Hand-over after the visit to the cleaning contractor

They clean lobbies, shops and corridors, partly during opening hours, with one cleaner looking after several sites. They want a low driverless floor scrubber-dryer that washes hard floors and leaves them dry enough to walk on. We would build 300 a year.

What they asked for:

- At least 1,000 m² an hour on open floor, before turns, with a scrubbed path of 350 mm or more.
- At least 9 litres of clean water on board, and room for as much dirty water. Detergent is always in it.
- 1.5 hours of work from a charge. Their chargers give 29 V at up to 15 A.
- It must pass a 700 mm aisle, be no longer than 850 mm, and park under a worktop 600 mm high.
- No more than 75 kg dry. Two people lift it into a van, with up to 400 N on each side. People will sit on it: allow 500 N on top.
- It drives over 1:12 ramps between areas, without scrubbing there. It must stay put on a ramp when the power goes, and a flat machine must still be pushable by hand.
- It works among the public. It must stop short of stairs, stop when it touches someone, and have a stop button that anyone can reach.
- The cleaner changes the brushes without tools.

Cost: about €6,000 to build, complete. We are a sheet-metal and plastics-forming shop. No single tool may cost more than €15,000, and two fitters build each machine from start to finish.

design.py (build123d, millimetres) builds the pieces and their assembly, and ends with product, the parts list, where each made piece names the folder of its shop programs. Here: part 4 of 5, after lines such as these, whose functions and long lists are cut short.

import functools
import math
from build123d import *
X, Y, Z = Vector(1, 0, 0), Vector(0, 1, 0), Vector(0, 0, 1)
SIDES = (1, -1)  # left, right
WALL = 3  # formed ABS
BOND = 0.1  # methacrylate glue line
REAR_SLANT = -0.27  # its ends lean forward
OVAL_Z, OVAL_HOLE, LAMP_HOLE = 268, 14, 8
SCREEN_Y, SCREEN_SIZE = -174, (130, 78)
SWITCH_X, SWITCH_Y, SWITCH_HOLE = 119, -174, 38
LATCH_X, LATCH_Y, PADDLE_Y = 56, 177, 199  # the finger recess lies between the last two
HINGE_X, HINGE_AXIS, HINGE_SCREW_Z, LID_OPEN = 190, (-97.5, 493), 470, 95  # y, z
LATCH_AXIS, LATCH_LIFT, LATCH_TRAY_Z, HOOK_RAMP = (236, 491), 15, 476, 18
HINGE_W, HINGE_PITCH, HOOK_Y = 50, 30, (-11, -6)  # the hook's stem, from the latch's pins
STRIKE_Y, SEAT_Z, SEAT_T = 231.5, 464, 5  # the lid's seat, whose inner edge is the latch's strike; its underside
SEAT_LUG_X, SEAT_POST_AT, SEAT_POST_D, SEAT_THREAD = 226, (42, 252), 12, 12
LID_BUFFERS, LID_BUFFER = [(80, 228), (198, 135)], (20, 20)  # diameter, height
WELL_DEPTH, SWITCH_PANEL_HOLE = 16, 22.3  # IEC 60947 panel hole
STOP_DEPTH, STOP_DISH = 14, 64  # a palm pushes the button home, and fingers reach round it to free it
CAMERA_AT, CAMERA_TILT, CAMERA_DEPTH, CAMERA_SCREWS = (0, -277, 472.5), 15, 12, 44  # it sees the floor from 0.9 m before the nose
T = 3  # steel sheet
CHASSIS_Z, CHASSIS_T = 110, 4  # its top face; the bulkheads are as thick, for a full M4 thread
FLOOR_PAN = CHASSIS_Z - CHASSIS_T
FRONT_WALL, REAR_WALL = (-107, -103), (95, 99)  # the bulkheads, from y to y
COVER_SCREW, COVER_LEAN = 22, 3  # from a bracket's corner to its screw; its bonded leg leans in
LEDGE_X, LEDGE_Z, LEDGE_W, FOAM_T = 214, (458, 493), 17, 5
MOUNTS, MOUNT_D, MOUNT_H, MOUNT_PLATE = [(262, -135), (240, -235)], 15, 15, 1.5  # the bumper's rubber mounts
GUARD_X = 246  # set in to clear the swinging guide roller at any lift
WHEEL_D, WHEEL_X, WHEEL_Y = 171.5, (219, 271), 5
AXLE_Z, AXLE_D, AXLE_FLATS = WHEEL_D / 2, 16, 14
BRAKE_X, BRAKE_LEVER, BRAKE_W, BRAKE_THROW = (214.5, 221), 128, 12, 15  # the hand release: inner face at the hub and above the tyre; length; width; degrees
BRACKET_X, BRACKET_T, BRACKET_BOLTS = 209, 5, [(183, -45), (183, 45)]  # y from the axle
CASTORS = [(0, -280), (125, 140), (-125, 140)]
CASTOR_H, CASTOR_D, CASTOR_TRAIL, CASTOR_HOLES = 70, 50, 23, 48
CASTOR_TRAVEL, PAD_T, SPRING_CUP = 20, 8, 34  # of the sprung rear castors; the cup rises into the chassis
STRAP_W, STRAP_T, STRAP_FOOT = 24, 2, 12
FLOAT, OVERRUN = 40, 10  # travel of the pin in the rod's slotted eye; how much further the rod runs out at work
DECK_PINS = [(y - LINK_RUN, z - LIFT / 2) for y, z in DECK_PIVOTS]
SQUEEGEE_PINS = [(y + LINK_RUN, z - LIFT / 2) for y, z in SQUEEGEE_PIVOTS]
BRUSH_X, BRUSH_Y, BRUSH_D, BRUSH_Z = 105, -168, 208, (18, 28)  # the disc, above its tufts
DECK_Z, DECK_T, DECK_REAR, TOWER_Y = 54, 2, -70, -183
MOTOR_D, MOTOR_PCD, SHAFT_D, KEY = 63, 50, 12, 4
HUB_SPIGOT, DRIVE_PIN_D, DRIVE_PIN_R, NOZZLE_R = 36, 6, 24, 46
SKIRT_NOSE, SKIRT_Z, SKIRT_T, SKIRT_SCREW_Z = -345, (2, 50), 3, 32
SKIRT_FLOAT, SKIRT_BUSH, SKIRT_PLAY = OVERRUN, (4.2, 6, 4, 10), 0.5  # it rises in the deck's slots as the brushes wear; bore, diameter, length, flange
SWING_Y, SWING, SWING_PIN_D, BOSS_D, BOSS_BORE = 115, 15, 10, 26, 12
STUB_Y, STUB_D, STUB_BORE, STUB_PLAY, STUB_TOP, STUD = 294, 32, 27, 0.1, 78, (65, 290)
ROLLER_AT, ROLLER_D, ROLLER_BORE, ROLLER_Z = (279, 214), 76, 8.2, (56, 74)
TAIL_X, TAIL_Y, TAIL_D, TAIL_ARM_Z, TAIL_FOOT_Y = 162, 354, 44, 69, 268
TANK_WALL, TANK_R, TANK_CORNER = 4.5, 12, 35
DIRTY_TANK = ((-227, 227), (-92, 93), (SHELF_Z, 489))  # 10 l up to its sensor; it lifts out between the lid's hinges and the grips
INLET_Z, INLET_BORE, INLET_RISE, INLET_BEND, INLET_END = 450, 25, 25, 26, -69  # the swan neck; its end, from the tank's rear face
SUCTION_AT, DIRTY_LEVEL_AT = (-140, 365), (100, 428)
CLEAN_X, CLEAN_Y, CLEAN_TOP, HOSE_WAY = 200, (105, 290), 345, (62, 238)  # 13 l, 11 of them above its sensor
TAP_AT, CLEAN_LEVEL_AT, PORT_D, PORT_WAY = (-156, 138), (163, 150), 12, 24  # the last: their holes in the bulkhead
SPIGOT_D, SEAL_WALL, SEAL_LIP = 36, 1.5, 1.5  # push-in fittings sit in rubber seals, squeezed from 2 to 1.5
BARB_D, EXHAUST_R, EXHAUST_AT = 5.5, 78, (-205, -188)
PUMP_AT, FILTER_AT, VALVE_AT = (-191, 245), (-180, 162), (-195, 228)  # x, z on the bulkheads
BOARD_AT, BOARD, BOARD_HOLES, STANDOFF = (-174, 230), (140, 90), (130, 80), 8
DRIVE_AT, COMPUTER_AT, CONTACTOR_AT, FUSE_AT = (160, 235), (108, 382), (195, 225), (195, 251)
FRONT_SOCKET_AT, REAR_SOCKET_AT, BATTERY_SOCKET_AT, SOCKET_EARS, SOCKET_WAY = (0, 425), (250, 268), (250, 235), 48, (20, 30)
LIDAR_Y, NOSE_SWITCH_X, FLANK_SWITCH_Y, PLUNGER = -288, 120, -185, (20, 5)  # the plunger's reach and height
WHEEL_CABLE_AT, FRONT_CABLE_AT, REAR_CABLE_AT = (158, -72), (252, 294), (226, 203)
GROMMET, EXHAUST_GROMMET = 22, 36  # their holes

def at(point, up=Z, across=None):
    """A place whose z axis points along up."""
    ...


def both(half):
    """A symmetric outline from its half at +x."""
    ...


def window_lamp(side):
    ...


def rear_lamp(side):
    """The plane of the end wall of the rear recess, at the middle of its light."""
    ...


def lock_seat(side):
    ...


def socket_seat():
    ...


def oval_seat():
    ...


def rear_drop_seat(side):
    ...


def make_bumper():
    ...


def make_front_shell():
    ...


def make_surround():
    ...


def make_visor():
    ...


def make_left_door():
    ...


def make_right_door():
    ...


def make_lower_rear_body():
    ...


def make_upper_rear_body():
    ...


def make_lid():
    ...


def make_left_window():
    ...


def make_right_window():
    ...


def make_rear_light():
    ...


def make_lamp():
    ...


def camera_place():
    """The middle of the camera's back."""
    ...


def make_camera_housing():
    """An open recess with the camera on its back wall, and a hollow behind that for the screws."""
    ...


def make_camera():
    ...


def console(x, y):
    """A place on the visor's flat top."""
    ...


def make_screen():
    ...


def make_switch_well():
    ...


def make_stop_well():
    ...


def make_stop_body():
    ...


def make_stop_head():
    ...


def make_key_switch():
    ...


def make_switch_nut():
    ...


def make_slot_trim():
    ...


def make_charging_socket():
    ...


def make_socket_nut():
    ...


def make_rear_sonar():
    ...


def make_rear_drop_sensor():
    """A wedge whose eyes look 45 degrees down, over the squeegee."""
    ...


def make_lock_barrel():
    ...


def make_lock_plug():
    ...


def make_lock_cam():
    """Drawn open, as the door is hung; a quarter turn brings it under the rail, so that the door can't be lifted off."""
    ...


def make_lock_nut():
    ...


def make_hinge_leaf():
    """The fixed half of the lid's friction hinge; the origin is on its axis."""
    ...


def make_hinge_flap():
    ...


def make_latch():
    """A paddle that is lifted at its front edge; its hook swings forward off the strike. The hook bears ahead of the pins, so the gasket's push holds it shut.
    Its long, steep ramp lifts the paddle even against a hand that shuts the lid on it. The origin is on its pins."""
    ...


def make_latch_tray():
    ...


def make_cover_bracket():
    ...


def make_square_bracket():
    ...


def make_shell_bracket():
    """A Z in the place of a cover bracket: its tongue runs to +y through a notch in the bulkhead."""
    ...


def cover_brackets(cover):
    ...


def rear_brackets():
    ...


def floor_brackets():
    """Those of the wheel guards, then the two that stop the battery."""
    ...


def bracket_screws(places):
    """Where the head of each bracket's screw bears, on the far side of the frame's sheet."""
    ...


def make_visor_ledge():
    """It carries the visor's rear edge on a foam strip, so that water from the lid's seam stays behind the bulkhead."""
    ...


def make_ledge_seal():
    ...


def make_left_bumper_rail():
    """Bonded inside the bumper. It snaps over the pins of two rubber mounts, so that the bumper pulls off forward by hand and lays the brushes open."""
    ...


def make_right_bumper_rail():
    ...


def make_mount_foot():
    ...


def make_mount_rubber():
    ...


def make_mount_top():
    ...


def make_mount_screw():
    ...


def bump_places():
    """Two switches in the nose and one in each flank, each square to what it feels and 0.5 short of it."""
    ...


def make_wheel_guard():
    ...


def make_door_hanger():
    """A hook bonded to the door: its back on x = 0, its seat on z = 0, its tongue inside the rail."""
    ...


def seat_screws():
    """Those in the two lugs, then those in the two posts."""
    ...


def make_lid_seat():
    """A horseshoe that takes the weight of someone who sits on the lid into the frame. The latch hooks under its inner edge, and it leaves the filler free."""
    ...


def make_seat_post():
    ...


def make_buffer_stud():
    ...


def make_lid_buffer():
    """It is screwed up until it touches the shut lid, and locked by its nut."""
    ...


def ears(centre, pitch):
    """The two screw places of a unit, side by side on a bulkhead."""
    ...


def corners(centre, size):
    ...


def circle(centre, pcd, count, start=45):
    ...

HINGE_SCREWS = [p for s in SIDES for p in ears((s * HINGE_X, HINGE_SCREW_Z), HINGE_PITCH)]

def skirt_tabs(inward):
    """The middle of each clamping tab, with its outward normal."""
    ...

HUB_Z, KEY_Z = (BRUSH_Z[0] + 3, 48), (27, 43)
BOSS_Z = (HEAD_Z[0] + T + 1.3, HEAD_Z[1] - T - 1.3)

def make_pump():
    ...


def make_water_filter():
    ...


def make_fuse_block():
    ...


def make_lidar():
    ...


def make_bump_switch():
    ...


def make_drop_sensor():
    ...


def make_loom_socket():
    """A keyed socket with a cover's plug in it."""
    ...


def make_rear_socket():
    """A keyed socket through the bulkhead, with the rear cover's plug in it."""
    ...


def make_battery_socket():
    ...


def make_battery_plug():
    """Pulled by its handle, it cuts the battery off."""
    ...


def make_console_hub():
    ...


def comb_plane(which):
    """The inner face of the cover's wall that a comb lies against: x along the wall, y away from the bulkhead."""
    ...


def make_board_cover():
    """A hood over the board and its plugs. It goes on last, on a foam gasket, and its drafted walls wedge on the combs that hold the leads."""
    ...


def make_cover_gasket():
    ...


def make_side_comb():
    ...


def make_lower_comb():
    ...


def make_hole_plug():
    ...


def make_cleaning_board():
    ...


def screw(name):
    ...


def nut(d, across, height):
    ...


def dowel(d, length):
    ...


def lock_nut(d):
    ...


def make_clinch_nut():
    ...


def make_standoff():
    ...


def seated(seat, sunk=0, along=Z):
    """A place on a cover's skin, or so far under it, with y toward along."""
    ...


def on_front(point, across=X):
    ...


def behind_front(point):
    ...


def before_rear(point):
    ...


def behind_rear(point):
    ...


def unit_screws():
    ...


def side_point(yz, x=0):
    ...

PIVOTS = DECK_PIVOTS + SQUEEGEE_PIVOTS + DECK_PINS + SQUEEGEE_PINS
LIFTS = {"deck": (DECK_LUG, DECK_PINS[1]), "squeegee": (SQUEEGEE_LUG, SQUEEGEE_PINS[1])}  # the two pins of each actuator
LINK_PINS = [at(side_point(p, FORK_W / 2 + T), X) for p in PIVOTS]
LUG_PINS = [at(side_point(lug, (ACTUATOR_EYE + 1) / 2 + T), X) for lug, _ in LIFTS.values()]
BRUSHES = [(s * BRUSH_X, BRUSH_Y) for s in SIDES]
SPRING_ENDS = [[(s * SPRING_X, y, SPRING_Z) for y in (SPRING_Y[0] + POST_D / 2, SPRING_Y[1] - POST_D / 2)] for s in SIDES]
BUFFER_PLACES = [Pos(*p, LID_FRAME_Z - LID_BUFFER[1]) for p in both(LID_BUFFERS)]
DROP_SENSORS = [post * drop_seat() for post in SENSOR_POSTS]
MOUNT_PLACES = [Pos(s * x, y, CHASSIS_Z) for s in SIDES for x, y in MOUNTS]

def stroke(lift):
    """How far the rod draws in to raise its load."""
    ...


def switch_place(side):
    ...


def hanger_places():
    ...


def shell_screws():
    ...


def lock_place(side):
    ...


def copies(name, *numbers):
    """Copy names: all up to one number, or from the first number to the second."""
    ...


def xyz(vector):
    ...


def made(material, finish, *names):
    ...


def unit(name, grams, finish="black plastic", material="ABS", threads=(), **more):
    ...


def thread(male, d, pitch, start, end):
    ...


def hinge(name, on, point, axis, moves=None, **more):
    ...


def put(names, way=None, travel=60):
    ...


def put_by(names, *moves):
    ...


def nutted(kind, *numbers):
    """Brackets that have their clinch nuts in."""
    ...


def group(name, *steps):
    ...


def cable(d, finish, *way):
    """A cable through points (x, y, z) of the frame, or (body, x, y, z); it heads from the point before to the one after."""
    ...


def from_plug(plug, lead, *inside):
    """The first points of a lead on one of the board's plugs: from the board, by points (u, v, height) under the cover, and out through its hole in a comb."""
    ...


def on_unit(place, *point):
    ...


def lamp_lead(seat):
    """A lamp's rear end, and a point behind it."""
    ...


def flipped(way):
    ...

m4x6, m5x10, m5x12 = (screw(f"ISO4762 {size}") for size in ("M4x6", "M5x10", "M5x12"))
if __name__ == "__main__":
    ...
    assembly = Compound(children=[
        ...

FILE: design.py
        before_rear(FUSE_AT) * make_fuse_block(),  # Fuse block-1
        before_rear(PUMP_AT) * make_pump(),  # Pump-1
        before_rear(FILTER_AT) * make_water_filter(),  # Water filter-1
        Pos(0, LIDAR_Y, CHASSIS_Z) * make_lidar(),  # Lidar-1
        *[place * make_bump_switch() for place in bump_places()],  # Bump switch
        *[place * make_drop_sensor() for place in DROP_SENSORS],  # Drop sensor
        on_front(FRONT_SOCKET_AT) * make_loom_socket(),  # Loom socket-1
        behind_rear(REAR_SOCKET_AT) * Rot(Z=90) * make_rear_socket(),  # Rear socket-1
        behind_front(BATTERY_SOCKET_AT) * Rot(Z=90) * make_battery_socket(),  # Battery socket-1
        behind_front(BATTERY_SOCKET_AT) * Rot(Z=90) * make_battery_plug(),  # Battery plug-1
        *[place * m4x6 for place in unit_screws()],  # Unit screw
        *[on_front(p) * make_standoff() for p in corners(BOARD_AT, BOARD_HOLES)],  # Standoff
        on_front(BOARD_AT) * Pos(Z=STANDOFF) * make_cleaning_board(),  # Cleaning board-1
        *[on_front(p) * Pos(Z=STANDOFF + 1.6) * screw("ISO4762 M3x6") for p in corners(BOARD_AT, BOARD_HOLES)],  # Board screw
        *[on_front(p) * make_hole_plug() for p in ears(PUMP_AT, 58)],  # Hole plug
        on_front(BOARD_AT) * make_board_cover(),  # Board cover-1
        on_front(BOARD_AT) * make_cover_gasket(),  # Cover gasket-1
        on_front(BOARD_AT) * Location(comb_plane("side")) * make_side_comb(),  # Side comb-1
        on_front(BOARD_AT) * Location(comb_plane("lower")) * make_lower_comb(),  # Lower comb-1
        *[place * make_square_bracket() for place in floor_brackets()],  # Square bracket
        *[place * make_cover_bracket() for place in rear_brackets()],  # Cover bracket
        *[place * make_shell_bracket() for place in cover_brackets("Front shell")],  # Shell bracket
        *[seat * at((-COVER_SCREW, -T, 0), -Y) * make_clinch_nut() for seat in floor_brackets() + rear_brackets()],  # Clinch nut
        *[place * m5x10 for place in bracket_screws(floor_brackets())],  # Floor screw
        *[place * m5x10 for place in bracket_screws(rear_brackets())],  # Cover screw
        *[place * screw("ISO4762 M5x8") for place in shell_screws()],  # Shell screw
        *[at((x, 0, 0), X, Y) * make_wheel_guard() for x in (GUARD_X - WALL, -GUARD_X)],  # Wheel guard
        Pos() * make_bumper(),  # Bumper-1
        Pos() * make_left_bumper_rail(),  # Left bumper rail-1
        Pos() * make_right_bumper_rail(),  # Right bumper rail-1
        *[place * make_mount_foot() for place in MOUNT_PLACES],  # Mount foot
        *[place * make_mount_rubber() for place in MOUNT_PLACES],  # Mount rubber
        *[place * make_mount_top() for place in MOUNT_PLACES],  # Mount top
        *[place * Pos(Z=MOUNT_H) * make_mount_screw() for place in MOUNT_PLACES],  # Mount screw
        *[place * at((0, 0, -CHASSIS_T), -Z) * lock_nut(4) for place in MOUNT_PLACES],  # Mount nut
        Pos() * make_visor_ledge(),  # Visor ledge-1
        Pos(0, FRONT_WALL[0] - LEDGE_W + 7, LEDGE_Z[1]) * make_ledge_seal(),  # Ledge seal-1
        Pos() * make_front_shell(),  # Front shell-1
        Pos() * make_surround(),  # Surround-1
        Pos() * make_visor(),  # Visor-1
        Pos() * make_left_window(),  # Left window-1
        Pos() * make_right_window(),  # Right window-1
        *[seated(lamp(s), WALL) * make_lamp() for lamp in (window_lamp, rear_lamp) for s in SIDES],  # Lamp
        Pos() * make_camera_housing(),  # Camera housing-1
        camera_place() * make_camera(),  # Camera-1
        *[camera_place() * at((*ear, -4), -Z) * screw("ISO4762 M3x8") for ear in ears((0, 0), CAMERA_SCREWS)],  # Camera screw
        console(0, SCREEN_Y) * make_screen(),  # Screen-1
        console(0, SCREEN_Y) * Pos(Z=-20 - BOND) * make_console_hub(),  # Console hub-1
        switch_place(-1) * make_switch_well(),  # Switch well-1
        switch_place(1) * make_stop_well(),  # Stop well-1
        switch_place(1) * Pos(Z=-STOP_DEPTH) * make_stop_body(),  # Stop button body-1
        switch_place(1) * Pos(Z=-STOP_DEPTH) * make_stop_head(),  # Stop button head-1
        switch_place(-1) * Pos(Z=-WELL_DEPTH) * make_key_switch(),  # Key switch-1
        *[switch_place(s) * Pos(Z=-depth - 9) * make_switch_nut() for s, depth in zip(SIDES, (STOP_DEPTH, WELL_DEPTH))],  # Switch nut
        Pos() * make_slot_trim(),  # Slot trim-1
        Pos() * make_lower_rear_body(),  # Lower rear body-1
        *[seated(rear_lamp(s), -BOND, Z + Y * REAR_SLANT) * make_rear_light() for s in SIDES],  # Rear light
        seated(socket_seat()) * make_charging_socket(),  # Charging socket-1
        seated(socket_seat(), WALL + 3.05) * make_socket_nut(),  # Socket nut-1
        seated(oval_seat()) * make_rear_sonar(),  # Rear sonar-1
        *[seated(rear_drop_seat(s)) * make_rear_drop_sensor() for s in SIDES],  # Rear drop sensor
        Pos() * make_upper_rear_body(),  # Upper rear body-1
        *[Pos(*p, CHASSIS_Z) * make_seat_post() for p in both([SEAT_POST_AT])],  # Seat post
        Pos() * make_lid_seat(),  # Lid seat-1
        *[place * m5x12 for place in [Pos(*p, SEAT_Z + SEAT_T) for p in seat_screws()] + [at((*p, FLOOR_PAN), -Z) for p in both([SEAT_POST_AT])]],  # Seat screw
        *[place * make_buffer_stud() for place in BUFFER_PLACES],  # Buffer stud
        *[place * make_lid_buffer() for place in BUFFER_PLACES],  # Lid buffer
        *[Pos(*p, SEAT_Z + SEAT_T) * nut(6, 10, 3) for p in both(LID_BUFFERS)],  # Buffer nut
        Pos() * make_lid(),  # Lid-1
        *[Pos(s * HINGE_X, *HINGE_AXIS) * make_hinge_leaf() for s in SIDES],  # Hinge leaf
        *[Pos(s * HINGE_X, *HINGE_AXIS) * make_hinge_flap() for s in SIDES],  # Hinge flap
        *[on_front(p) * Pos(Z=STRAP_T) * screw("ISO4762 M4x10") for p in HINGE_SCREWS],  # Hinge screw
        Pos() * make_latch_tray(),  # Latch tray-1
        Pos(0, *LATCH_AXIS) * make_latch(),  # Latch-1
        *[at((s * (LATCH_X + 10), *LATCH_AXIS), X * -s) * dowel(4, 20) for s in SIDES],  # Latch pin
        Pos() * make_left_door(),  # Left door-1
        Pos() * make_right_door(),  # Right door-1
        *[place * make_door_hanger() for place in hanger_places()],  # Door hanger
        *[lock_place(s) * make_lock_barrel() for s in SIDES],  # Lock barrel
        *[lock_place(s) * make_lock_plug() for s in SIDES],  # Lock plug
        *[lock_place(s) * Pos(Z=-WALL - 3.24) * make_lock_nut() for s in SIDES],  # Lock nut
        *[lock_place(s) * make_lock_cam() for s in SIDES],  # Lock cam
        *[lock_place(s) * at((0, 0, -22.2), -Z) * screw("ISO7380 M5x6") for s in SIDES],  # Cam screw
    ])

    HUB_MOTOR = "servo hub motor 6.5 in, 24 V 350 W, 8 N m, with 4096-line encoder and spring-applied holding brake 8 N m with latching hand release and its switch, IP65"
    CASTOR = "low plate swivel castor, wheel 50 x 20, 70 high, 40 kg"
    SPRUNG_CASTOR = "spring-loaded swivel castor, wheel 50 x 20, 98 high, travel 20, 80 to 120 N"
    LINEAR = "lead-screw linear actuator 24 V 20 W, 500 N, stroke 40, with rod eye slotted 40 and adjustable limit switches"
    BRUSH = "disc scrubbing brush 8 in, 28 high, nylon tufts, with steel plate for a magnet hub"
    MOUNT = "rubber buffer mount 15 x 15 M4, stud 10 mm and tapped hole"
    GEAR_MOTOR = "planetary gear motor 63, 24 V 120 W, 20:1, 180 rpm, 5 N m"
    TAIL_CASTOR = "fixed stem castor 44 x 14, M8 x 66"
    STOP = "emergency stop 22, mushroom 35, two NC contacts"
    TORQUE_HINGE = "torque hinge 50, concealed, 2.5 N m, stop at 95 degrees, for M4, with two locating pegs"
    CAM_LOCK = "quarter-turn lock cylinder 19 x 20, with square drive 7"
    FLOAT_VALVE = "float shut-off with standpipe 36, stilling well, demister mesh and ball 40"
    BUFFER = "rubber buffer 20 x 20, stud M6 x 18"
    BATTERY_CONNECTOR = "keyed latching battery connector 80 A, two poles, touch-safe: flange socket, and plug with pull handle"
    STEEL, STAINLESS = "mild steel S235", "stainless steel 304"
    RED, BLACK, GREY, TUBE = "red plastic", "black rubber", "grey plastic", "blue plastic"
    FROM_AXLE = [(BRACKET_X - 24, WHEEL_Y, AXLE_Z), (164, -6, 86), (156, -45, 91), (*WHEEL_CABLE_AT, FLOOR_PAN + 2), (156, -91, 131)]
    TO_NOZZLE = [(148, -205, 150), (114, -216, 132), ("deck", BRUSH_X, BRUSH_Y - NOZZLE_R, DECK_Z + 18)]
    BUMP_LEADS = [on_unit(place, 0, 9, PLUNGER[1]) for place in bump_places()]
    TO_NOSE = [BUMP_LEADS[1], (228, -204, 120), (214, -240, 120), (202, -272, 124), (186, -292, 136), on_unit(DROP_SENSORS[0], 3, -6, 7)]
    FROM_DROP_SENSOR = [on_unit(DROP_SENSORS[0], -3, -6, 7), (168, -292, 132), (146, -292, 120), (124, -300, 116), BUMP_LEADS[0]]
    OVER_TANK = [*lamp_lead(rear_lamp(1)), (238, 164, 232), (228, 164, 270), (222, 184, 320), (206, 212, 358), (130, 255, 368), (44, 284, 350), (28, 291, 296), (4, 296, OVAL_Z + 4)]
    SIDE_NAMES = ("left", "right")
    CASTOR_NAMES = ("front", "left", "right")
    CASTOR_PARTS = [("Castor fork-1", "Castor wheel-1"), *zip(copies("Rear castor fork", 2), copies("Rear castor wheel", 2))]
    BRACKETS = copies("Square bracket", 6) + copies("Cover bracket", 8)
    TIES = [copy for name in ("Door rail", "Mudguard", "Lifting bar", "Grip") for copy in copies(name, 2)]
    LINK_NAMES = [f"{lift} {level} link" for lift in LIFTS for level in ("lower", "upper")]

    product = {
        "name": "Autonomous floor scrubber-dryer",
        "yearly": 300,
        "pieces": {
            **made(STEEL, "dark grey paint", "Chassis", "Front bulkhead", "Rear bulkhead", "Deck fork", "Squeegee fork", "Actuator lug", "Door rail", "Castor stool", "Castor pad", "Wheel bracket",
                   "Mudguard", "Lifting bar", "Grip", "Drip rail", "Shell lug", "Sensor post"),
            "Frame lug": {"folder": "shell_lug", "material": STEEL, "finish": "dark grey paint"},
            **made(STAINLESS, "stainless steel", "Link", "Deck plate", "Deck tower", "Brush retainer", "Skirt strip", "Squeegee head", "Squeegee arm", "Swing boss", "Rear band", "Tail arm", "Door hanger", "Centring spring"),
            **made(STAINLESS, "black paint", "Front band"),
            **made("stainless steel 303", "stainless steel", "Link pin", "Lug pin", "Swing pin"),
            **made("aluminium 5052-H32", "aluminium", "Battery strap", "Tank strap", "Tank shelf", "Square bracket", "Cover bracket", "Shell bracket", "Visor ledge", "Lid frame", "Lid seat"),
            **made("aluminium 5052-H32", "black anodised aluminium", "Carrier"),
            **made("aluminium 6061-T6", "aluminium", "Brush hub", "Suction stub", "Seat post"),
            **made("acetal (POM)", "black plastic", "Spacer", "Guide roller"),
            **made("rubber NBR", "#626366 plastic", "Skirt"),
            **made("rubber NR", "#c8554b plastic", "Rear blade", "Front blade", "Blade end"),
            **made("rubber EPDM", "black rubber", "Side comb", "Lower comb"),
            **made("HDPE", "#aeb4b8 plastic", "Clean tank", "Recovery tank", "Drain tail"),
            **made("ABS", "white plastic", "Bumper", "Front shell", "Left door", "Right door", "Lower rear body", "Upper rear body"),
            **made("ABS", "black plastic", "Surround", "Visor", "Lid", "Board cover"),
            **made("ABS", "light grey plastic", "Wheel guard"),
            **made("acrylic", "black plastic", "Rear light"),
            **made("resin", "black plastic", "Left window", "Right window", "Camera housing"),
            **made("PA12", "black plastic", "Switch well", "Stop well", "Latch tray", "Inlet tail", "Left bumper rail", "Right bumper rail"),
            **made("PP", "blue plastic", "Strainer"),
            **made("PA12", "white plastic", "Latch", "Slot trim"),
            **made("FR4", "green plastic", "Cleaning board"),
            "Hub motor stator": unit(HUB_MOTOR, 2200, "steel", STEEL, [thread(True, AXLE_D, 1.5, Z * -BRACKET_T, Z * -24)]),
            "Hub motor wheel": unit(HUB_MOTOR, 1900, "black rubber", "aluminium A380"),
            "Brake lever": unit(HUB_MOTOR, 50, "red paint", STEEL),
            "Castor plate": unit(CASTOR, 86, "zinc steel", STEEL),
            "Castor fork": unit(CASTOR, 93, "zinc steel", STEEL),
            "Castor wheel": unit(CASTOR, 33, "dark grey plastic", "PA6"),
            "Rear castor housing": unit(SPRUNG_CASTOR, 125, "zinc steel", STEEL),
            "Rear castor stem": unit(SPRUNG_CASTOR, 75, "zinc steel", STEEL),
            "Rear castor fork": unit(SPRUNG_CASTOR, 93, "zinc steel", STEEL),
            "Rear castor wheel": unit(SPRUNG_CASTOR, 33, "dark grey plastic", "PA6"),
            "Drive pin": unit("grooved pin ISO 8740 6 x 16, stainless", 4, "stainless steel", STAINLESS),
            "Actuator case": unit(LINEAR, 620, "aluminium", "aluminium 6063-T6"),
            "Actuator rod": unit(LINEAR, 80, "aluminium", "aluminium 6061-T6"),
            "Brush motor": unit(GEAR_MOTOR, 1800, "black paint", STEEL, [thread(False, 5, 0.8, (x, y, 0), (x, y, 12)) for x, y in circle((0, 0), MOTOR_PCD, 4)]),
            "Brush motor shaft": unit(GEAR_MOTOR, 70, "steel", "steel C45", [thread(False, 6, 1, Z * (HUB_Z[0] + 0.7), Z * (HUB_Z[0] + 16))]),
            "Key": unit("parallel key DIN6885 B 4 x 4 x 16, stainless", 2, "stainless steel", STAINLESS),
            "Brush": unit(BRUSH, 340, "dark grey plastic", "PP"),
            "Brush plate": unit(BRUSH, 24, "zinc steel", STEEL),
            "Mount foot": unit(MOUNT, 2.9, "zinc steel", STEEL, [thread(True, 4, 0.7, Z * 0, Z * -10)]),
            "Mount rubber": unit(MOUNT, 2.4, "black rubber", "rubber NR"),
            "Mount top": unit(MOUNT, 2.4, "zinc steel", STEEL, [thread(False, 4, 0.7, Z * MOUNT_H, Z * (MOUNT_H - 4))]),
            "Mount screw": unit("short-thread shoulder screw 6 x 4, M4, stainless", 3, "stainless steel", STAINLESS, [thread(True, 4, 0.7, Z * 0, Z * -3.5)]),
            "Lid gasket": unit("self-adhesive hollow D seal 10 x 7, EPDM sponge, 28 N a metre at 2 mm, ends bonded", 18, "black rubber", "foam"),
            "Ledge seal": unit("self-adhesive soft foam tape 12 x 5", 2, "black rubber", "foam"),
            "Strap pad": unit("self-adhesive soft foam tape 20 x 5", 3, "black rubber", "foam"),
            "Hole plug": unit("blanking plug 10", 0.6, "black rubber", "TPE"),
            "Loom socket": unit("sealed keyed loom connector, flange socket and plug", 30),
            "Rear socket": unit("sealed keyed panel connector, 2 x 25 A and 12 signal poles, flange socket and plug", 45),
            "Battery socket": unit(BATTERY_CONNECTOR, 55, "red plastic", "PC"),
            "Battery plug": unit(BATTERY_CONNECTOR, 60, "red plastic", "PC"),
            "Fan": unit("axial fan 80 x 80 x 25, 12 V 3 W, 68 m3/h, IP55, with solid corners", 85, "black plastic", "PBT-GF30"),
            "Cover gasket": unit("self-adhesive closed-cell foam tape 3.5 x 2.3", 1, "black rubber", "foam"),
            "Window trim": unit("edge trim for sheet 4, EPDM, ends bonded", 8, "black rubber", "rubber EPDM"),
            "Buffer stud": unit(BUFFER, 7, "stainless steel", STAINLESS, [thread(True, 6, 1, Z * 0, Z * -18)]),
            "Lid buffer": unit(BUFFER, 6, "black rubber", "rubber EPDM"),
            "Skirt bush": unit("flanged spacer bush 4.2 x 6 x 4, flange 10, stainless", 0.8, "stainless steel", STAINLESS),
            "Skirt washer": unit("large washer ISO 7093, 4.3 x 12 x 1, stainless", 0.8, "stainless steel", STAINLESS),
            "Shelf washer": unit("heavy washer DIN 7349, 5.3 x 15 x 2, stainless", 2.4, "stainless steel", STAINLESS),
            "Console hub": unit("junction block with USB hub 5 V and keyed sockets", 35),
            "Socket nut": unit("panel nut M12 x 1", 2, "brass", "brass C360", [thread(False, 12, 1, Z * 0, Z * 3)]),
            "Nozzle": unit("push-in nipple, for hose 5 x 7", 2, "white plastic", "TPE"),
            "Link bush": unit("flanged plain bush 8 x 10 x 5.5, flange 15, plastic", 0.4, "dark grey plastic", "acetal (POM)"),
            "Swing bush": unit("flanged plain bush 10 x 12 x 10, flange 18, plastic", 0.7, "dark grey plastic", "acetal (POM)"),
            "Spring post": unit("anchor post for extension springs 5 x 16, M3, stainless", 3, "stainless steel", STAINLESS, [thread(True, 3, 0.5, Z * 0, Z * -4)]),
            "Hand knob": unit("star grip 40 with stainless stud M8 x 20", 26, "black plastic", "PA6", [thread(True, 8, 1.25, Z * 0, Z * -20)]),
            "Roller screw": unit("shoulder screw 8 x 30, M6, ISO 7379, stainless", 19, "stainless steel", STAINLESS, [thread(True, 6, 1, Z * 0, Z * -11)]),
            "Tail fork": unit(TAIL_CASTOR, 62, "stainless steel", STAINLESS, [thread(True, 8, 1.25, Z * 52, Z * 118)]),
            "Tail wheel": unit(TAIL_CASTOR, 24, "black plastic", "PA6"),
            "Battery": unit("LiFePO4 battery 25.6 V 42 Ah, with protection board and thermistor", 10000, "#27384f plastic"),
            "Filler cap": unit("vented tank plug 50", 28, "blue plastic", "TPE"),
            "Tank tap": unit("push-in tank tap 12, for hose 5 x 7", 14, "white plastic", "PP"),
            "Level sensor": unit("push-in optical level sensor 12, 5 V, with plug", 10, "black plastic", "PP"),
            "Float cage": unit(FLOAT_VALVE, 110, "black plastic", "PP"),
            "Float ball": unit(FLOAT_VALVE, 15, "white plastic", "PP"),
            "Hose clamp": unit("worm-drive hose clamp 16 to 27, band 9, with wing key, stainless", 18, "stainless steel", STAINLESS),
            "Drain hose": unit("stretch drain hose 19 x 24, 520 to 1000 long, with cuff and tap", 130, "black rubber", "rubber EPDM"),
            "Servo drive": unit("two-channel servo drive 24 V 2 x 15 A, CANopen, with two brake outputs", 450, "black paint", "aluminium 6063-T6"),
            "Computer": unit("fanless navigation computer, input 9 to 36 V, 20 W and 7.5 W for its USB ports, with inertial sensor and radio", 620, "aluminium", "aluminium 6063-T6"),
            "Suction motor": unit("brushless wet bypass suction motor 24 V 200 W, with its own driver and 15 A fuse", 1300, "dark grey plastic", "PA6-GF30"),
            "Contactor": unit("sealed DC contactor 80 A, coil 12 V 3 W, IP67", 250),
            "Water valve": unit("solenoid water valve 24 V 5 W, two outlets", 110),
            "Fuse block": unit("sealed fuse block 32 V, main fuse 60 A, five blade fuses on two buses, charging diode and negative bus", 120),
            "Pump": unit("diaphragm water pump 24 V 12 W, 1 l/min", 380),
            "Water filter": unit("in-line water strainer 80 mesh, for hose 5 x 7", 60, "white plastic", "PP"),
            "Lidar": unit("planar lidar 5 V 2.5 W, 25 m", 190),
            "Bump switch": unit("sealed plunger limit switch, NC, trips at 1, overtravel 6", 14),
            "Drop sensor": unit("time-of-flight drop sensor 5 V, 1 m, IP65", 12),
            "Lamp": unit("LED status lamp 8, 12 V 0.3 W", 4, "black plastic", "PC"),
            "Camera": unit("sealed depth camera 5 V 2 W, USB, IP65", 45, threads=[thread(False, 3, 0.5, (x, y, 0), (x, y, 5)) for x, y in ears((0, 0), CAMERA_SCREWS)]),
            "Screen": unit("touch screen 6 in, 5 V 3 W", 220, "#1c1d20 plastic", "PC"),
            "Stop button body": unit(STOP, 35, "black plastic", "PA6", [thread(True, 22, 1.5, Z * 0, Z * -16)]),
            "Stop button head": unit(STOP, 10, "#c0281e plastic", "PA6"),
            "Key switch": unit("key switch 22, one NO contact", 60, "chrome", "zinc", [thread(True, 22, 1.5, Z * 0, Z * -16)]),
            "Switch nut": unit("panel nut M22 x 1.5", 3, "black plastic", "PA6", [thread(False, 22, 1.5, Z * 0, Z * 6)]),
            "Charging socket": unit("charging socket 29 V 15 A, with cover and NC interlock contact", 30, threads=[thread(True, 12, 1, Z * 0, Z * -23)]),
            "Rear sonar": unit("ultrasonic range sensor 5 V, oval bezel", 12, "white plastic"),
            "Rear drop sensor": unit("time-of-flight drop sensor 5 V, 1 m, IP65, in 45-degree wedge housing with spigot 14", 12),
            "Hinge leaf": unit(TORQUE_HINGE, 42, "black paint", "zinc", [thread(False, 4, 0.7, (s * HINGE_PITCH / 2, y, HINGE_SCREW_Z - HINGE_AXIS[1]), (s * HINGE_PITCH / 2, y + 4, HINGE_SCREW_Z - HINGE_AXIS[1])) for s in SIDES for y in [FRONT_WALL[1] - HINGE_AXIS[0]]]),
            "Hinge flap": unit(TORQUE_HINGE, 42, "black paint", "zinc"),
            "Lock barrel": unit(CAM_LOCK, 20.8, "grey paint", "zinc", [thread(True, 19, 1, Z * 0, Z * -20)]),
            "Lock plug": unit(CAM_LOCK, 18, "chrome", "zinc", [thread(False, 5, 0.8, Z * -22, Z * -14)]),
            "Lock nut": unit("lock nut M19 x 1", 3, "zinc steel", STEEL, [thread(False, 19, 1, Z * 0, Z * 3)]),
            "Lock cam": unit("straight lock cam 35, for square drive 7", 9, "zinc steel", STEEL),
            **{name: unit(f"rubber grommet, hole {hole:g}, wall {t}", round(hole / 15, 1), "black rubber", "rubber EPDM") for name, hole, t in (
                ("Grommet", GROMMET, CHASSIS_T), ("Exhaust grommet", EXHAUST_GROMMET, CHASSIS_T), ("Motor seal", SPIGOT_D + 2 * SEAL_WALL, CHASSIS_T),
                ("Suction seal", SPIGOT_D + 2 * SEAL_WALL, TANK_WALL), ("Inlet seal", STUB_D + 2 * SEAL_WALL, TANK_WALL), ("Port seal", PORT_D + 2 * SEAL_WALL, TANK_WALL))},
            "Standoff": unit("brass spacing bolt M3 x 8, with stud", 1.8, "brass", "brass C360", [thread(True, 3, 0.5, Z * 0, Z * -6), thread(False, 3, 0.5, Z * STANDOFF, Z * 2)]),
            # Screws in tapped holes go in with medium threadlocker.
            **{name: {"bought": size} for name, size in {
                "Wheel bracket screw": "ISO4762 M8x20", "Wheel bracket nut": "ISO7040 M8",
                "Clinch nut": "CLINCH M5", "Mount nut": "ISO10511 M4", "Brush magnet": "MAGNET 10x8", "Battery buffer": "FOOT 10x3",
                "Axle nut": "ISO4035 M16x1.5", "Strap screw": "ISO4762 M4x6", "Shelf screw": "ISO4762 M5x8", "Unit screw": "ISO4762 M4x6",
                "Fan screw": "ISO4762 M4x30", "Seat screw": "ISO4762 M5x12", "Buffer nut": "ISO4035 M6",
                "Board screw": "ISO4762 M3x6", "Floor screw": "ISO4762 M5x10", "Cover screw": "ISO4762 M5x10", "Shell screw": "ISO4762 M5x8", "Camera screw": "ISO4762 M3x8", "Hinge screw": "ISO4762 M4x10", "Latch pin": "ISO2338 4x20", "Cam screw": "ISO7380 M5x6",
            }.items()},
            # What runs in the slurry is stainless (A2).
            **{name: {"bought": size, "finish": "stainless steel", "material": STAINLESS} for name, size in {
                "Castor screw": "ISO4762 M6x12", "Castor nut": "ISO7040 M6", "Rear castor screw": "ISO4762 M6x8", "Pin clip": "DIN6799 6", "Swing pin clip": "DIN6799 8",
                "Brush motor screw": "ISO7380 M5x12", "Brush screw": "ISO7380 M6x16", "Skirt screw": "ISO7380 M4x16", "Skirt nut": "ISO10511 M4",
                "Band screw": "ISO7380 M5x12", "End washer": "ISO7089 M5", "Tail arm screw": "ISO4762 M5x12", "Tail nut": "ISO4035 M8",
            }.items()},
        },
        "bodies": {
            "frame": ["Chassis-1"],
            **{f"{side} wheel": [f"Hub motor wheel-{k}"] for k, side in enumerate(SIDE_NAMES, 1)},
            **{f"{side} brake release": [f"Brake lever-{k}"] for k, side in enumerate(SIDE_NAMES, 1)},
            **{f"{side} castor spring": [f"Rear castor stem-{k}"] for k, side in enumerate(SIDE_NAMES, 1)},
            **{f"{name} castor": [fork] for name, (fork, _) in zip(CASTOR_NAMES, CASTOR_PARTS)},
            **{f"{name} castor wheel": [wheel] for name, (_, wheel) in zip(CASTOR_NAMES, CASTOR_PARTS)},
            **{name: [f"Link-{k}", *copies("Link bush", 4 * k - 3, 4 * k)] for k, name in enumerate(LINK_NAMES, 1)},
            **{f"{lift} actuator": [f"Actuator case-{k}"] for k, lift in enumerate(LIFTS, 1)},
            **{f"{lift} rod": [f"Actuator rod-{k}"] for k, lift in enumerate(LIFTS, 1)},
            "deck": ["Deck plate-1", "Deck tower-1", *copies("Brush motor", 2), *copies("Brush motor screw", 8), *copies("Nozzle", 2), *copies("Link pin", 5, 6), *copies("Pin clip", 5, 6), *copies("Spacer", 2)],
            "skirt": ["Skirt-1", "Skirt strip-1", *[copy for part in ("screw", "bush", "washer", "nut") for copy in copies(f"Skirt {part}", 6)]],
            **{f"{side} brush": [*[f"{name}-{k}" for name in ("Brush motor shaft", "Key", "Brush hub", "Brush", "Brush plate", "Brush retainer", "Brush screw")], *copies("Drive pin", 2 * k - 1, 2 * k), *copies("Brush magnet", 2 * k - 1, 2 * k)] for k, side in enumerate(SIDE_NAMES, 1)},
            "squeegee head": ["Squeegee head-1", "Swing pin-1", "Swing pin clip-1", *copies("Spring post", 2), *copies("Link pin", 7, 8), *copies("Pin clip", 7, 8), *copies("Spacer", 3, 4), *copies("Centring spring", 2)],
            "squeegee": ["Squeegee arm-1", "Swing boss-1", "Carrier-1", "Suction stub-1", "Rear blade-1", "Rear band-1", "Front blade-1", "Front band-1", *copies("Spring post", 3, 4), *copies("Band screw", 14), *copies("Tail arm screw", 4), *copies("Tail nut", 4),
                         *[copy for name in ("Swing bush", "Hand knob", "Roller screw", "Tail arm", "Tail fork", "Blade end", "End washer") for copy in copies(name, 2)]],
            **{f"{side} {name.lower()}": [f"{name}-{k}"] for name in ("Guide roller", "Tail wheel") for k, side in enumerate(SIDE_NAMES, 1)},
            **{f"{side} lock": [f"{name}-{k}" for name in ("Lock plug", "Lock cam", "Cam screw")] for k, side in enumerate(SIDE_NAMES, 1)},
            "lid": ["Lid-1", "Lid frame-1", "Lid gasket-1", "Latch tray-1", *copies("Hinge flap", 2), *copies("Latch pin", 2)],
            "latch": ["Latch-1"],
        },
        "joins": [
            *[[copy, "Chassis-1", "weld"] for copy in ("Front bulkhead-1", "Rear bulkhead-1", "Squeegee fork-1", "Castor stool-1", *copies("Castor pad", 2), *copies("Sensor post", 2))],
            *[[copy, "Front bulkhead-1", "weld"] for copy in ("Deck fork-1", *copies("Actuator lug", 2), *copies("Shell lug", 4), *copies("Frame lug", 2), *copies("Drip rail", 2), *TIES)],
            *[[copy, "Rear bulkhead-1", "weld"] for copy in (*copies("Actuator lug", 3, 4), *copies("Frame lug", 3, 6), *TIES)],

            ["Deck tower-1", "Deck plate-1", "weld"],
            ["Swing boss-1", "Squeegee arm-1", "weld"],
            ["Drain tail-1", "Recovery tank-1", "weld"],
            ["Hose clamp-1", "Drain hose-1", "clamp"],
            *[[f"Link bush-{k + 1}", f"Link-{k // 4 + 1}", "press"] for k in range(16)],
            *[[f"Drive pin-{k + 1}", f"Brush hub-{k // 2 + 1}", "press"] for k in range(4)],
            *[[f"Brush magnet-{k + 1}", f"{host}-{k // 2 + 1}", how] for k in range(4) for host, how in (("Brush hub", "glue"), ("Brush plate", "magnet"))],
            *[[f"{SIDE_NAMES[k // 2].title()} bumper rail-1", f"Mount screw-{k + 1}", "snap"] for k in range(4)],
            *[[nut_copy, host, "press"] for nut_copy, host in zip(copies("Clinch nut", len(BRACKETS)), BRACKETS)],
            *[[copy, host, "press"] for host, fitted in {
                "Swing boss-1": copies("Swing bush", 2), "Deck plate-1": copies("Nozzle", 2), "Front bulkhead-1": copies("Hole plug", 2),
                "Clean tank-1": ["Filler cap-1", *copies("Port seal", 2)], "Recovery tank-1": ["Inlet seal-1", "Port seal-3", "Suction seal-1"], "Inlet seal-1": ["Inlet tail-1"], "Drain tail-1": ["Drain hose-1"],
                "Port seal-1": ["Tank tap-1"], "Port seal-2": ["Level sensor-1"], "Port seal-3": ["Level sensor-2"], "Suction seal-1": ["Float cage-1"], "Motor seal-1": ["Float cage-1"],
            }.items() for copy in fitted],
            *[[copy, host, "glue"] for host, bonded in {
                "Bumper-1": ["Left bumper rail-1", "Right bumper rail-1"], "Wheel guard-1": copies("Square bracket", 2), "Wheel guard-2": copies("Square bracket", 3, 4),
                "Front shell-1": [*copies("Shell bracket", 4), "Surround-1", "Left window-1", "Right window-1", *copies("Lamp", 2)],
                "Visor-1": ["Surround-1", "Camera housing-1", "Screen-1", "Slot trim-1", "Switch well-1", "Stop well-1"], "Screen-1": ["Console hub-1"],
                "Lower rear body-1": [*copies("Cover bracket", 4), *copies("Lamp", 3, 4), *copies("Rear light", 2), "Charging socket-1", "Rear sonar-1", *copies("Rear drop sensor", 2)],
                "Upper rear body-1": copies("Cover bracket", 5, 8), "Lid-1": ["Lid frame-1", "Latch tray-1"], "Lid frame-1": ["Lid gasket-1", *copies("Hinge flap", 2)],
                "Carrier-1": ["Suction stub-1"], "Front bulkhead-1": [*copies("Battery buffer", 2), "Cover gasket-1", "Side comb-1", "Lower comb-1"], "Visor ledge-1": ["Ledge seal-1"], "Tank strap-1": ["Strap pad-1"],
                "Latch tray-1": copies("Latch pin", 2), "Left door-1": copies("Door hanger", 2), "Right door-1": copies("Door hanger", 3, 4),
            }.items() for copy in bonded],
            ["Recovery tank-1", "Tank shelf-1", "rests"],
            ["Clean tank-1", "Chassis-1", "rests"],  # its feet stand in the chassis with play, and the padded strap keeps them in
            ["Strainer-1", "Inlet tail-1", "rests"],
            # An unlocked door is lifted off its hooks, and has no joint
            *[[f"Door hanger-{k}", host, "rests"] for k, host in enumerate(("Chassis-1", "Door rail-1", "Chassis-1", "Door rail-2"), 1)],
        ],
        "joints": [
            *[hinge(f"{side} wheel", "frame", (s * sum(WHEEL_X) / 2, WHEEL_Y, AXLE_Z), X) for s, side in zip(SIDES, SIDE_NAMES)],
            # With both releases set, behind the doors, the dead robot is pushed by its grips.
            *[hinge(f"{side} brake release", "frame", (s * (BRAKE_X[0] + T / 2), WHEEL_Y, AXLE_Z), X, range=[0, BRAKE_THROW], holds_by=[f"Hub motor stator-{k}", f"Brake lever-{k}"]) for k, (s, side) in enumerate(zip(SIDES, SIDE_NAMES), 1)],
            # At the foot of a 1:12 ramp the rear castors give 13 and push with 106 N each, which leaves the drive wheels 240 N with empty tanks.
            *[{"name": f"{side} castor spring", "type": "slide", "on": "frame", "moves": f"{side} castor spring", "at": [*p, 78], "axis": xyz(Z), "range": [0, CASTOR_TRAVEL], "holds_by": "load"}
              for side, p in zip(SIDE_NAMES, CASTORS[1:])],
            *[hinge(f"{name} castor", f"{name} castor spring" if x else "frame", (x, y, CASTOR_H - 12), Z) for name, (x, y) in zip(CASTOR_NAMES, CASTORS)],
            *[hinge(f"{name} castor wheel", f"{name} castor", (x, y + CASTOR_TRAIL, CASTOR_D / 2), X) for name, (x, y) in zip(CASTOR_NAMES, CASTORS)],
            *[hinge(f"{lift} actuator", "frame", side_point(lug), X) for lift, (lug, _) in LIFTS.items()],
            # 0 is where the load touches a level floor. At work each rod stands at the low end of its range: the load then rests on its own weight, free to sink 10 and rise 30.
            *[{"name": f"{lift} lift", "type": "slide", "on": f"{lift} actuator", "moves": f"{lift} rod", "at": xyz(side_point(eye)), "axis": xyz((side_point(lug) - side_point(eye)).normalized()), "range": [-OVERRUN, round(stroke(lift), 1)]} for lift, (lug, eye) in LIFTS.items()],
            *[hinge(name, "frame", side_point(pivot), X) for name, pivot in zip(LINK_NAMES, PIVOTS)],
            hinge("deck", "deck upper link", side_point(DECK_PINS[1]), X),
            {"name": "skirt", "type": "slide", "on": "deck", "moves": "skirt", "at": xyz(skirt_tabs(SKIRT_T)[0][0] + Z * SKIRT_SCREW_Z), "axis": xyz(Z), "range": [0, SKIRT_FLOAT], "holds_by": "load"},
            hinge("squeegee head", "squeegee upper link", side_point(SQUEEGEE_PINS[1]), X),
            *[hinge(f"{side} brush", "deck", (x, y, DECK_Z), Z) for side, (x, y) in zip(SIDE_NAMES, BRUSHES)],
            hinge("squeegee swing", "squeegee head", (0, SWING_Y, sum(BOSS_Z) / 2), Z, "squeegee", range=[-SWING, SWING]),
            *[hinge(f"{side} guide roller", "squeegee", (s * ROLLER_AT[0], ROLLER_AT[1], ROLLER_Z[0]), Z) for s, side in zip(SIDES, SIDE_NAMES)],
            *[hinge(f"{side} tail wheel", "squeegee", (s * TAIL_X, TAIL_Y, TAIL_D / 2), X) for s, side in zip(SIDES, SIDE_NAMES)],
            hinge("lid", "frame", side_point(HINGE_AXIS), X, range=[0, LID_OPEN], after={"latch": LATCH_LIFT}, holds_by=["Hinge leaf-1", "Hinge flap-1"]),
            # The bumper has no joint: it floats on four rubber mounts, and about 50 N from any side trips one of its four switches.
            # The paddle's weight drops the latch shut.
            hinge("latch", "lid", side_point(LATCH_AXIS), -X, range=[0, LATCH_LIFT], holds_by="hand"),
            *[hinge(f"{side} lock", "frame", lock_seat(s)[0], lock_seat(s)[1] * -s, range=[0, 90], holds_by=[f"Lock barrel-{k}", f"Lock plug-{k}"]) for k, (s, side) in enumerate(zip(SIDES, SIDE_NAMES), 1)],
        ],
        "loops": [
            *[{"between": [f"{lift} lower link", load], "at": xyz(side_point(pins[0])), "axis": xyz(X)} for lift, load, pins in (("deck", "deck", DECK_PINS), ("squeegee", "squeegee head", SQUEEGEE_PINS))],
            # Each pin can rise in the rod's slot; it is taken where its load's weight keeps it, at the slot's foot
            *[{"between": [f"{lift} rod", load], "at": xyz(side_point(pins[1])), "axis": xyz(X)} for lift, load, pins in (("deck", "deck", DECK_PINS), ("squeegee", "squeegee head", SQUEEGEE_PINS))],
        ],
        "stops": [
            *[{"joint": "squeegee swing", "at": s * SWING, "between": ["Squeegee arm-1", "Squeegee head-1"]} for s in SIDES],
            *[{"joint": "skirt", "at": end, "between": ["Skirt bush-1", "Deck plate-1"]} for end in (0, SKIRT_FLOAT)],
            *[{"joint": f"{side} castor spring", "at": end, "between": [f"Rear castor stem-{k}", f"Rear castor housing-{k}"]} for k, side in enumerate(SIDE_NAMES, 1) for end in (0, CASTOR_TRAVEL)],
            {"joint": "lid", "at": 0, "between": ["Lid gasket-1", "Recovery tank-1"]},
            {"joint": "lid", "at": LID_OPEN, "between": ["Hinge flap-1", "Hinge leaf-1"]},
            *[{"joint": "latch", "at": angle, "between": ["Latch-1", "Latch tray-1"]} for angle in (0, LATCH_LIFT)],
        ],
        "springs": [{"copy": f"Centring spring-{k}", "from": ["squeegee head", list(start)], "to": ["squeegee", list(end)]} for k, (start, end) in enumerate(SPRING_ENDS, 1)],
        "drives": [
            *[{"joint": f"{side} wheel", "by": [f"Hub motor stator-{k}", f"Hub motor wheel-{k}"], "rated": 8, "peak": 16, "speed": 1200, "brake": True} for k, side in enumerate(SIDE_NAMES, 1)],
            *[{"joint": f"{side} brush", "by": [f"Brush motor-{k}", f"Brush motor shaft-{k}"], "rated": 5, "peak": 10, "speed": 1080} for k, side in enumerate(SIDE_NAMES, 1)],
            *[{"joint": f"{lift} lift", "by": [f"Actuator case-{k}", f"Actuator rod-{k}"], "rated": 500, "peak": 600, "speed": 10} for k, lift in enumerate(LIFTS, 1)],
        ],
        "rolls": {"along": [0, -1, 0], "wheels": [*[[f"{side} wheel", f"Hub motor wheel-{k}"] for k, side in enumerate(SIDE_NAMES, 1)], *[[f"{name} castor wheel", wheel] for name, (_, wheel) in zip(CASTOR_NAMES, CASTOR_PARTS)], *[[f"{side} tail wheel", f"Tail wheel-{k}"] for k, side in enumerate(SIDE_NAMES, 1)]]},
        "carries": [{"on": ["Clean tank-1"], "newtons": 160}, {"on": ["Recovery tank-1"], "newtons": 110}],
        # Rails. Battery: 25.6 V, through its plug behind the left door, and a 60 A main fuse. Its live bus feeds only the contactor, and through a 5 A fuse, the key switch and the board's 3 A fuse
        # the computer (27.5 W with lidar, camera and screen) and the board's 12 V (0.8 A: coil, fan, lamps, and from it 5 V for the sensors and 3.3 V). The fan runs whenever the key is on.
        # Switched bus, behind the contactor, 54 A at peak: servo drive (2 x 15 A, fuse 30 A), suction motor (8 A, fuse 15 A), and the board's power side (brushes 2 x 5 A, actuators, pump and valve; fuse 20 A).
        # The contactor's coil gets its 12 V through both contacts of the stop button and the charging socket's interlock. So the button, the key or a charger's plug takes the power from every motor and the valve,
        # and the wheels' brakes fall in; with the button the computer stays on. The charger comes in through a 20 A fuse and a diode, so the socket's pins are dead.
        # Wheels, their encoders, brakes and release switches: servo drive, on CAN, limited to 0.8 m/s, and to 0.3 in reverse. Brushes: low-side switches with shunts. Lift actuators: H-bridges held to 2 A; their lead screws hold without power.
        # Pump and valve: a fuse (1.5 A, 0.5 A) and a self-protecting switch each. Lamps, fan, suction speed, and the bump, drop, level and sonar inputs: the board. Lidar, camera and screen: USB of the computer.
        # Front and rear cover each hang on one keyed plug; the rear one carries the charger and its interlock too.
        "cables": [
            cable(8, RED, (155, 16, 260), (186, 19, 254), (219, 10, 248), (241, -15, 245), (250, -51, 244)),  # battery to its plug
            cable(8, BLACK, (155, -68, 260), (167, -50, 259), (185, -17, 255), (214, 0, 239), (238, -13, 227), (250, -51, 226)),
            cable(8, RED, (238, -88, 245), (223, -72, 253), (204, -43, 263), (189, 14, 265), (186, 65, 257)),  # its socket to the main fuse
            cable(8, BLACK, (238, -88, 228), (226, -73, 238), (216, -42, 252), (211, 14, 260), (209, 65, 256)),  # and to the negative bus
            cable(8, RED, (206, 65, 246), (206, 10, 236), (206, -45, 225)),  # live bus to contactor
            cable(8, RED, (184, -45, 225), (184, 10, 230), (186, 65, 238)),  # contactor to switched bus
            cable(7, RED, (174, 65, 238), (172, 30, 226), (174, -15, 195), (180, -64, 163), (180, -104, 149), (178, -126, 168), (178, -126, 193)),  # switched bus to servo drive
            cable(7, BLACK, (174, 65, 250), (167, 28, 231), (162, -12, 200), (161, -62, 158), (161, -95, 155), (162, -115, 170), (163, -126, 193)),  # negative bus to servo drive
            cable(7, BLACK, *from_plug("supply", "supply", (54, 34, 24), (63, 36, 32)), (-54, -128, 264), (21, -124, 274), (89, -122, 285), (159, -131, 289), (208, -142, 288), (236, -130, 289), (249, -105, 290.5), (244, -56, 289), (212, 24, 276), (196, 65, 267)),  # switched bus to the board, both poles
            cable(6, BLACK, (206, 65, 268), (227, 22, 276), (256, -49, 287), (256, -105, 294), (226, -138, 299), (157, -134, 298), (61, -116, 296), (4, -119, 307), (-33, -134, 323), (-66, -160, 344), (-84, -177, 356), (-98, -190, 365)),  # switched bus to the suction motor
            cable(4, RED, (217, 65, 267), (236, 22, 279), (260, -51, 295), (250, -105, 299), (220, -126, 298), (147, -124, 294), (78, -114, 304), (46, -112, 327), (22, -113, 374), (12, -114, 413)),  # live bus to the front loom socket, for the key switch
            cable(6, BLACK, *FROM_AXLE, (151, -111, 147), (146, -122, 170), (146, -122, 193)),  # left wheel, encoder and brake
            cable(6, BLACK, *flipped(FROM_AXLE), (-144, -109, 137), (-118, -117, 132), (0, -116, 126), (100, -116, 135), (126, -119, 165), (128, -120, 193)),  # right wheel, encoder and brake
            cable(6, BLACK, *from_plug("left brush", "left brush", (37, 31, 24), (51, 29, 32)), (-50, -141, 260), (16, -149, 269), (71, -163, 271), (96, -168, 248), ("deck", BRUSH_X, BRUSH_Y, DECK_Z + 146)),
            cable(6, BLACK, *from_plug("right brush", "right brush", (20, 26, 24), (44, 22, 33)), (-63, -145, 253), (-40, -173, 269), (-70, -208, 279), (-104, -197, 248), ("deck", -BRUSH_X, BRUSH_Y, DECK_Z + 146)),
            cable(4, BLACK, *from_plug("deck", "deck", (-3, 41, 22), (30, 46, 28)), (-70, -135, 280), (-37, -143, 305), ("deck actuator", -18, -148, 325)),
            cable(4, BLACK, *from_plug("squeegee", "squeegee", (-38, 18, 25), (-30, -25, 30)), (-196, -134, 151), (-167, -114, 146), (-153, -88, 162), (-154, -47, 188), (-159, 19, 214), (-136, 58, 222), (-88, 76, 224), ("squeegee actuator", -18, 72, 223)),
            cable(3, GREY, *from_plug("suction", "suction", (-36, 40, 27), (9, 48, 40)), (-74, -150, 280), (-71, -174, 304), (-91, -187, 331), (-103, -190, 344)),
            cable(4, BLACK, *from_plug("water", "pump", (-48, -38, 21), (-48, -41, 27)), (-221, -132, 162), (-214, -121, 154), (-199, -106, 161), (-179, -63, 184), (-172, -2, 226), (-188, 52, 262)),
            cable(4, BLACK, *from_plug("water", "valve", (-43, -37, 19), (-41, -40, 26)), (-212, -131, 164), (-202, -121, 156), (-179, -104, 163), (-182, -72, 189), (-195, -62, 215)),
            cable(3, RED, *from_plug("stop", "coil", (-20, -40, 24)), (-189, -124, 157), (-158, -118, 146), (-125, -115, 142), (-70, -112, 140), (0, -112, 138), (140, -114, 139), (160, -118, 142), (188, -104, 149), (196, -86, 181), (195, -80, 204)),
            cable(4, RED, *from_plug("stop", "stop", (-11, -29, 25), (19, 3, 35), (49, 12, 34)), (-69, -133, 240), (-47, -117, 255), (-40, -111, 307), (-29, -113, 359), (-14, -114, 392), (-2, -114, 413)),
            cable(4, RED, *from_plug("key", "key", (6, -23, 20), (26, 5, 26), (52, 14, 25)), (-72, -125, 247), (-54, -113, 274), (-37, -113, 360), (-19, -114, 395), (-8, -114, 413)),
            cable(4, GREY, *from_plug("front loom", "lamps", (-45, 18, 17), (-14, 27, 23), (38, 41, 23)), (-75, -129, 274), (-56, -121, 302), (-44, -114, 366), (-24, -114, 399), (-14, -114, 413)),
            cable(4, BLACK, *from_plug("fan", "fan", (65, 29, 22)), (-42, -126, 259), (29, -118, 271), (87, -113, 279), (162, -111, 289), (186, -115, 313), (196, -118, 332)),  # 2 x 0.34 mm2 in a sheath, as for pump and valve
            cable(4, GREY, *from_plug("computer", "computer", (62, 15, 18), (65, 18, 23)), (-42, -131, 248), (31, -135, 252), (70, -136, 280), (90, -132, 324)),  # 24 V and CAN
            cable(4, GREY, (130, -132, 324), (129, -134, 294), (130, -128, 277)),  # CAN to the servo drive
            cable(4, GREY, (110, -132, 324), (110, -152, 300), (107, -201, 272), (91, -242, 214), (60, -256, 154), (42, -260, 133), (28, -262, 120)),  # lidar
            cable(5, GREY, (56, -116, 433), (18, -116, 433)),  # USB for camera and screen
            # The front cover's loom is 750 long, so that the cover stands before the robot while it is plugged in.
            cable(9, BLACK, (0, -129, 425), (4, -175, 418), (50, -222, 390), (112, -244, 345), (84, -272, 300), (0, -286, 296), (-66, -278, 340), (-52, -256, 402), (-12, -204, 428), on_unit(console(0, SCREEN_Y), 0, 0, -34)),
            cable(4, RED, (112, SWITCH_Y, 454), (72, SWITCH_Y, 458), (35, SCREEN_Y, 467)),  # stop button
            cable(4, RED, (-112, SWITCH_Y, 454), (-72, SWITCH_Y, 458), (-35, SCREEN_Y, 467)),  # key switch
            cable(3, GREY, on_unit(camera_place(), 0, 0, 0), on_unit(camera_place(), 0, 0, -10), (0, -226, 467), (0, SCREEN_Y - 20, 466)),  # camera
            cable(3, GREY, (64, -162, 478), (54, -162, 468), (35, -162, 467)),  # screen
            cable(4, GREY, (-24, SCREEN_Y - 20, 466), (-76, -250, 436), (-140, -280, 340), (-156, -258, 268), *lamp_lead(window_lamp(-1))[::-1]),
            cable(4, GREY, *lamp_lead(window_lamp(-1)), (-140, -268, 242), (0, -300, 242), (140, -268, 242), *lamp_lead(window_lamp(1))[::-1]),
            # The four bump switches in series, and the drop sensors, from right to left.
            cable(3, GREY, *from_plug("front loom", "bumper", (-64, 0, 18), (-65, -24, 28)), (-239, -141, 151), (-237, -159, 129), *flipped(TO_NOSE[:1])),
            *[cable(3, GREY, *way) for lead in (TO_NOSE, FROM_DROP_SENSOR) for way in (flipped(lead), lead)],
            cable(3, GREY, *flipped(BUMP_LEADS[:1]), (-92, -304, 118), (-52, -324, 118), (0, -332, 116), (52, -324, 118), (92, -304, 118), BUMP_LEADS[0]),
            # The frame's side of the rear socket: the board, the charger's two wires, the interlock in series with the contactor's coil, and both level sensors.
            cable(4, GREY, *from_plug("rear loom", "rear loom", (-59, -28, 23)), (-226, -130, 144), (-188, -127, 126), (-120, -122, 140), (0, -116, 135), (136, -111, 134), (189, -121, 148), (206, -74, 174), (195, 2, 199), (227, 43, 219), (256, 66, 242), (255, 89, 265)),
            cable(4, RED, (245, 89, 257), (235, 81, 255), (223, 72, 252)),
            cable(4, BLACK, (245, 89, 264), (235, 81, 263), (223, 72, 262)),
            cable(3, RED, (255, 89, 257), (243, 70, 226), (230, 47, 207), (212, 4, 194), (207, -37, 196), (208, -72, 208.5)),
            cable(4, GREY, (CLEAN_LEVEL_AT[0], CLEAN_Y[0] - 20, CLEAN_LEVEL_AT[1]), (176, 62, 162), (200, 38, 186), (234, 36, 228), (251, 61, 258), (255, 89, 274)),
            cable(4, GREY, (100, 113, 428), (116, 124, 421), (147, 135, 406), (197, 128, 367), (218, 123, 321), (221, 132, 251), (223, 122, 218), (226, 97, 203), (231, 67, 212), (240, 49, 248), (245, 64, 270), (246, 89, 277)),
            # The rear cover's three leads end in its plug. Their loops let the cover come 150 back before it is unplugged.
            cable(8, BLACK, (261, 106.5, 224), (246, 120, 210), (222, 156, 192), (222, 203, 217), (240, 193, 262), (248, 152, 271), (250, 121, 259)),  # charging socket, 2 x 2.5 mm2
            cable(3, RED, (261, 108, 227), (253, 119, 220), (234, 154, 205), (237, 194, 228), (253, 178, 268), (255, 138, 270), (255, 121, 268)),  # its interlock
            cable(4, GREY, (247, 121, 276), (250, 159, 298), (223, 158, 339), (210, 112, 317), (226, 106, 259), (256, 144, 211), *lamp_lead(rear_lamp(1))[::-1]),  # left rear lamp
            cable(4, GREY, *OVER_TANK),  # on to the sonar
            cable(4, GREY, *flipped(OVER_TANK)),  # and the right rear lamp
            *[cable(3, GREY, (s * 4, 296, OVAL_Z - 4), (s * 40, 293, 254), (s * 100, 295, 236), (s * 140, 287.5, 226), (s * 162, 277, 219), on_unit(seated(rear_drop_seat(s)), 0, 0, -9)) for s in SIDES],  # from the sonar to the rear drop sensors
            # Water: tap, filter, pump, valve and the two nozzles. Then the suction hose, and the exhaust, which takes the damp air out under the chassis.
            cable(7, TUBE, (TAP_AT[0], CLEAN_Y[0] - 44, TAP_AT[1]), (-156, 26, 132), (-160, -4, 132), (-171, -18, 150), (-179, 4, 164), (FILTER_AT[0], REAR_WALL[0] - 58, FILTER_AT[1])),
            cable(7, TUBE, (FILTER_AT[0], REAR_WALL[0] - 30, FILTER_AT[1] + 20), (FILTER_AT[0], REAR_WALL[0] - 30, PUMP_AT[1] - 42)),
            cable(7, TUBE, (PUMP_AT[0] - 11, REAR_WALL[0] - 56, PUMP_AT[1] - 15), (-199, 0, 229), (VALVE_AT[0], FRONT_WALL[1] + 66, VALVE_AT[1])),
            cable(7, TUBE, (VALVE_AT[0] - 7, -90, VALVE_AT[1] - 24), (-200, -90, 176), (-192, -104, 148), (-174, -150, 138), *flipped(TO_NOZZLE)),
            cable(7, TUBE, (VALVE_AT[0] + 7, -90, VALVE_AT[1] - 24), (-185, -90, 176), (-172, -104, 146), (-135, -126, 123), (0, -127, 120), (125, -127, 122), (158, -160, 136), *TO_NOZZLE),
            cable(36, BLACK, ("squeegee", 0, STUB_Y, STUB_TOP), (0, 280, 150), (0, 270, 240), (0, 262, 326), (0, 224, 396), (0, 172, 439), (0, DIRTY_TANK[1][1] + 36, INLET_Z)),
            cable(28, BLACK, (SUCTION_AT[0] - EXHAUST_R, FRONT_WALL[0] - 60, SUCTION_AT[1]), (-217, -228, 339), (-213, -254, 276), (-208, -234, 212), (-205, -199, 156), (*EXHAUST_AT, FLOOR_PAN)),
        ],
        "order": [
            *[group(copy.lower(), put(copy), put(f"Clinch nut-{k}", -place.y_axis.direction, 30)) for k, (copy, place) in enumerate(zip(BRACKETS, floor_brackets() + rear_brackets()), 1)],
            put("Chassis-1"),
            put(["Front bulkhead-1", "Rear bulkhead-1"], Z),
            put(["Squeegee fork-1", "Castor stool-1", *copies("Castor pad", 2)], -Z),
            put(["Deck fork-1", *copies("Actuator lug", 4), *copies("Sensor post", 2), *copies("Drip rail", 2)], Z, 400),
            *[put([f"Door rail-{k}", f"Mudguard-{k}", f"Lifting bar-{k}", f"Grip-{k}", *copies("Shell lug", 2 * k - 1, 2 * k), *[f"Frame lug-{k + n}" for n in (0, 2, 4)]], X * s, 90) for k, s in enumerate(SIDES, 1)],
            put([*copies("Grommet", 2), "Exhaust grommet-1", *nutted("Square", 5, 6)], Z, 400),
            put(copies("Floor screw", 5, 6), -Z, 120),
            put(["Grommet-3", *copies("Window trim", 2)], -Y, 280),
            put("Grommet-4", Y, 280),
            *[put([f"Mount {part}-{k}" for part in ("foot", "rubber", "top")], Z) for k in range(1, 5)],
            put(copies("Mount nut", 4), -Z, 120),
            put(copies("Mount screw", 4), Z),
            put_by(copies("Battery buffer", 2), Y * 40, Z * 400),
            put(copies("Wheel bracket", 2), Z, 400),
            put(copies("Wheel bracket screw", 4), Z, 400),
            put(copies("Wheel bracket nut", 4), -Z, 120),
            *[put([f"Hub motor stator-{k}", f"Hub motor wheel-{k}", f"Brake lever-{k}"], -Z, 240) for k in (1, 2)],
            *[put_by(f"Axle nut-{k}", X * -s * 22, Z * -120) for k, s in enumerate(SIDES, 1)],
            put(["Castor plate-1", "Castor fork-1", "Castor wheel-1"], -Z, 90),
            *[put([f"Rear castor {part}-{k}" for part in ("housing", "stem", "fork", "wheel")], -Z, 120) for k in (1, 2)],
            put(copies("Castor screw", 4) + copies("Rear castor screw", 8), -Z, 120),
            put_by(copies("Castor nut", 4), Z * 9, Y * -130),
            *[group(name, put(f"Link-{k}"), put(copies("Link bush", 4 * k - 3, 4 * k - 2), X * way, 20), put(copies("Link bush", 4 * k - 1, 4 * k), X * -way, 20)) for k, (name, way) in enumerate(zip(LINK_NAMES, (1, 1, -1, -1)), 1)],
            put("@deck lower link", -Y, 250),
            put("@deck upper link", -Y, 250),
            put(["Actuator case-1", "Actuator rod-1"], -Y, 250),
            put([*copies("Link pin", 2), "Lug pin-1"], X, 340),
            put_by(["Actuator case-2", "Actuator rod-2"], Z * -32, X * -17, Z * -260),
            put("@squeegee upper link", -Z, 120),
            put("@squeegee lower link", -Z, 120),
            put_by(copies("Link pin", 3, 4), X * 80, Z * -120),
            put_by("Lug pin-2", X * 40, Z * 300),
            *[put(f"Pin clip-{k}", -(LINK_PINS + LUG_PINS)[k - 1].x_axis.direction, 16) for k in (1, 2, 3, 4, 9, 10)],
            # The battery is changed with all covers on but the doors: its plug is pulled, the tank is lifted out through the open lid, and the shelf is slid out sideways.
            put("Battery-1", Z, 400),
            put("Battery strap-1", Z, 400),
            put(copies("Strap screw", 2), Z, 400),
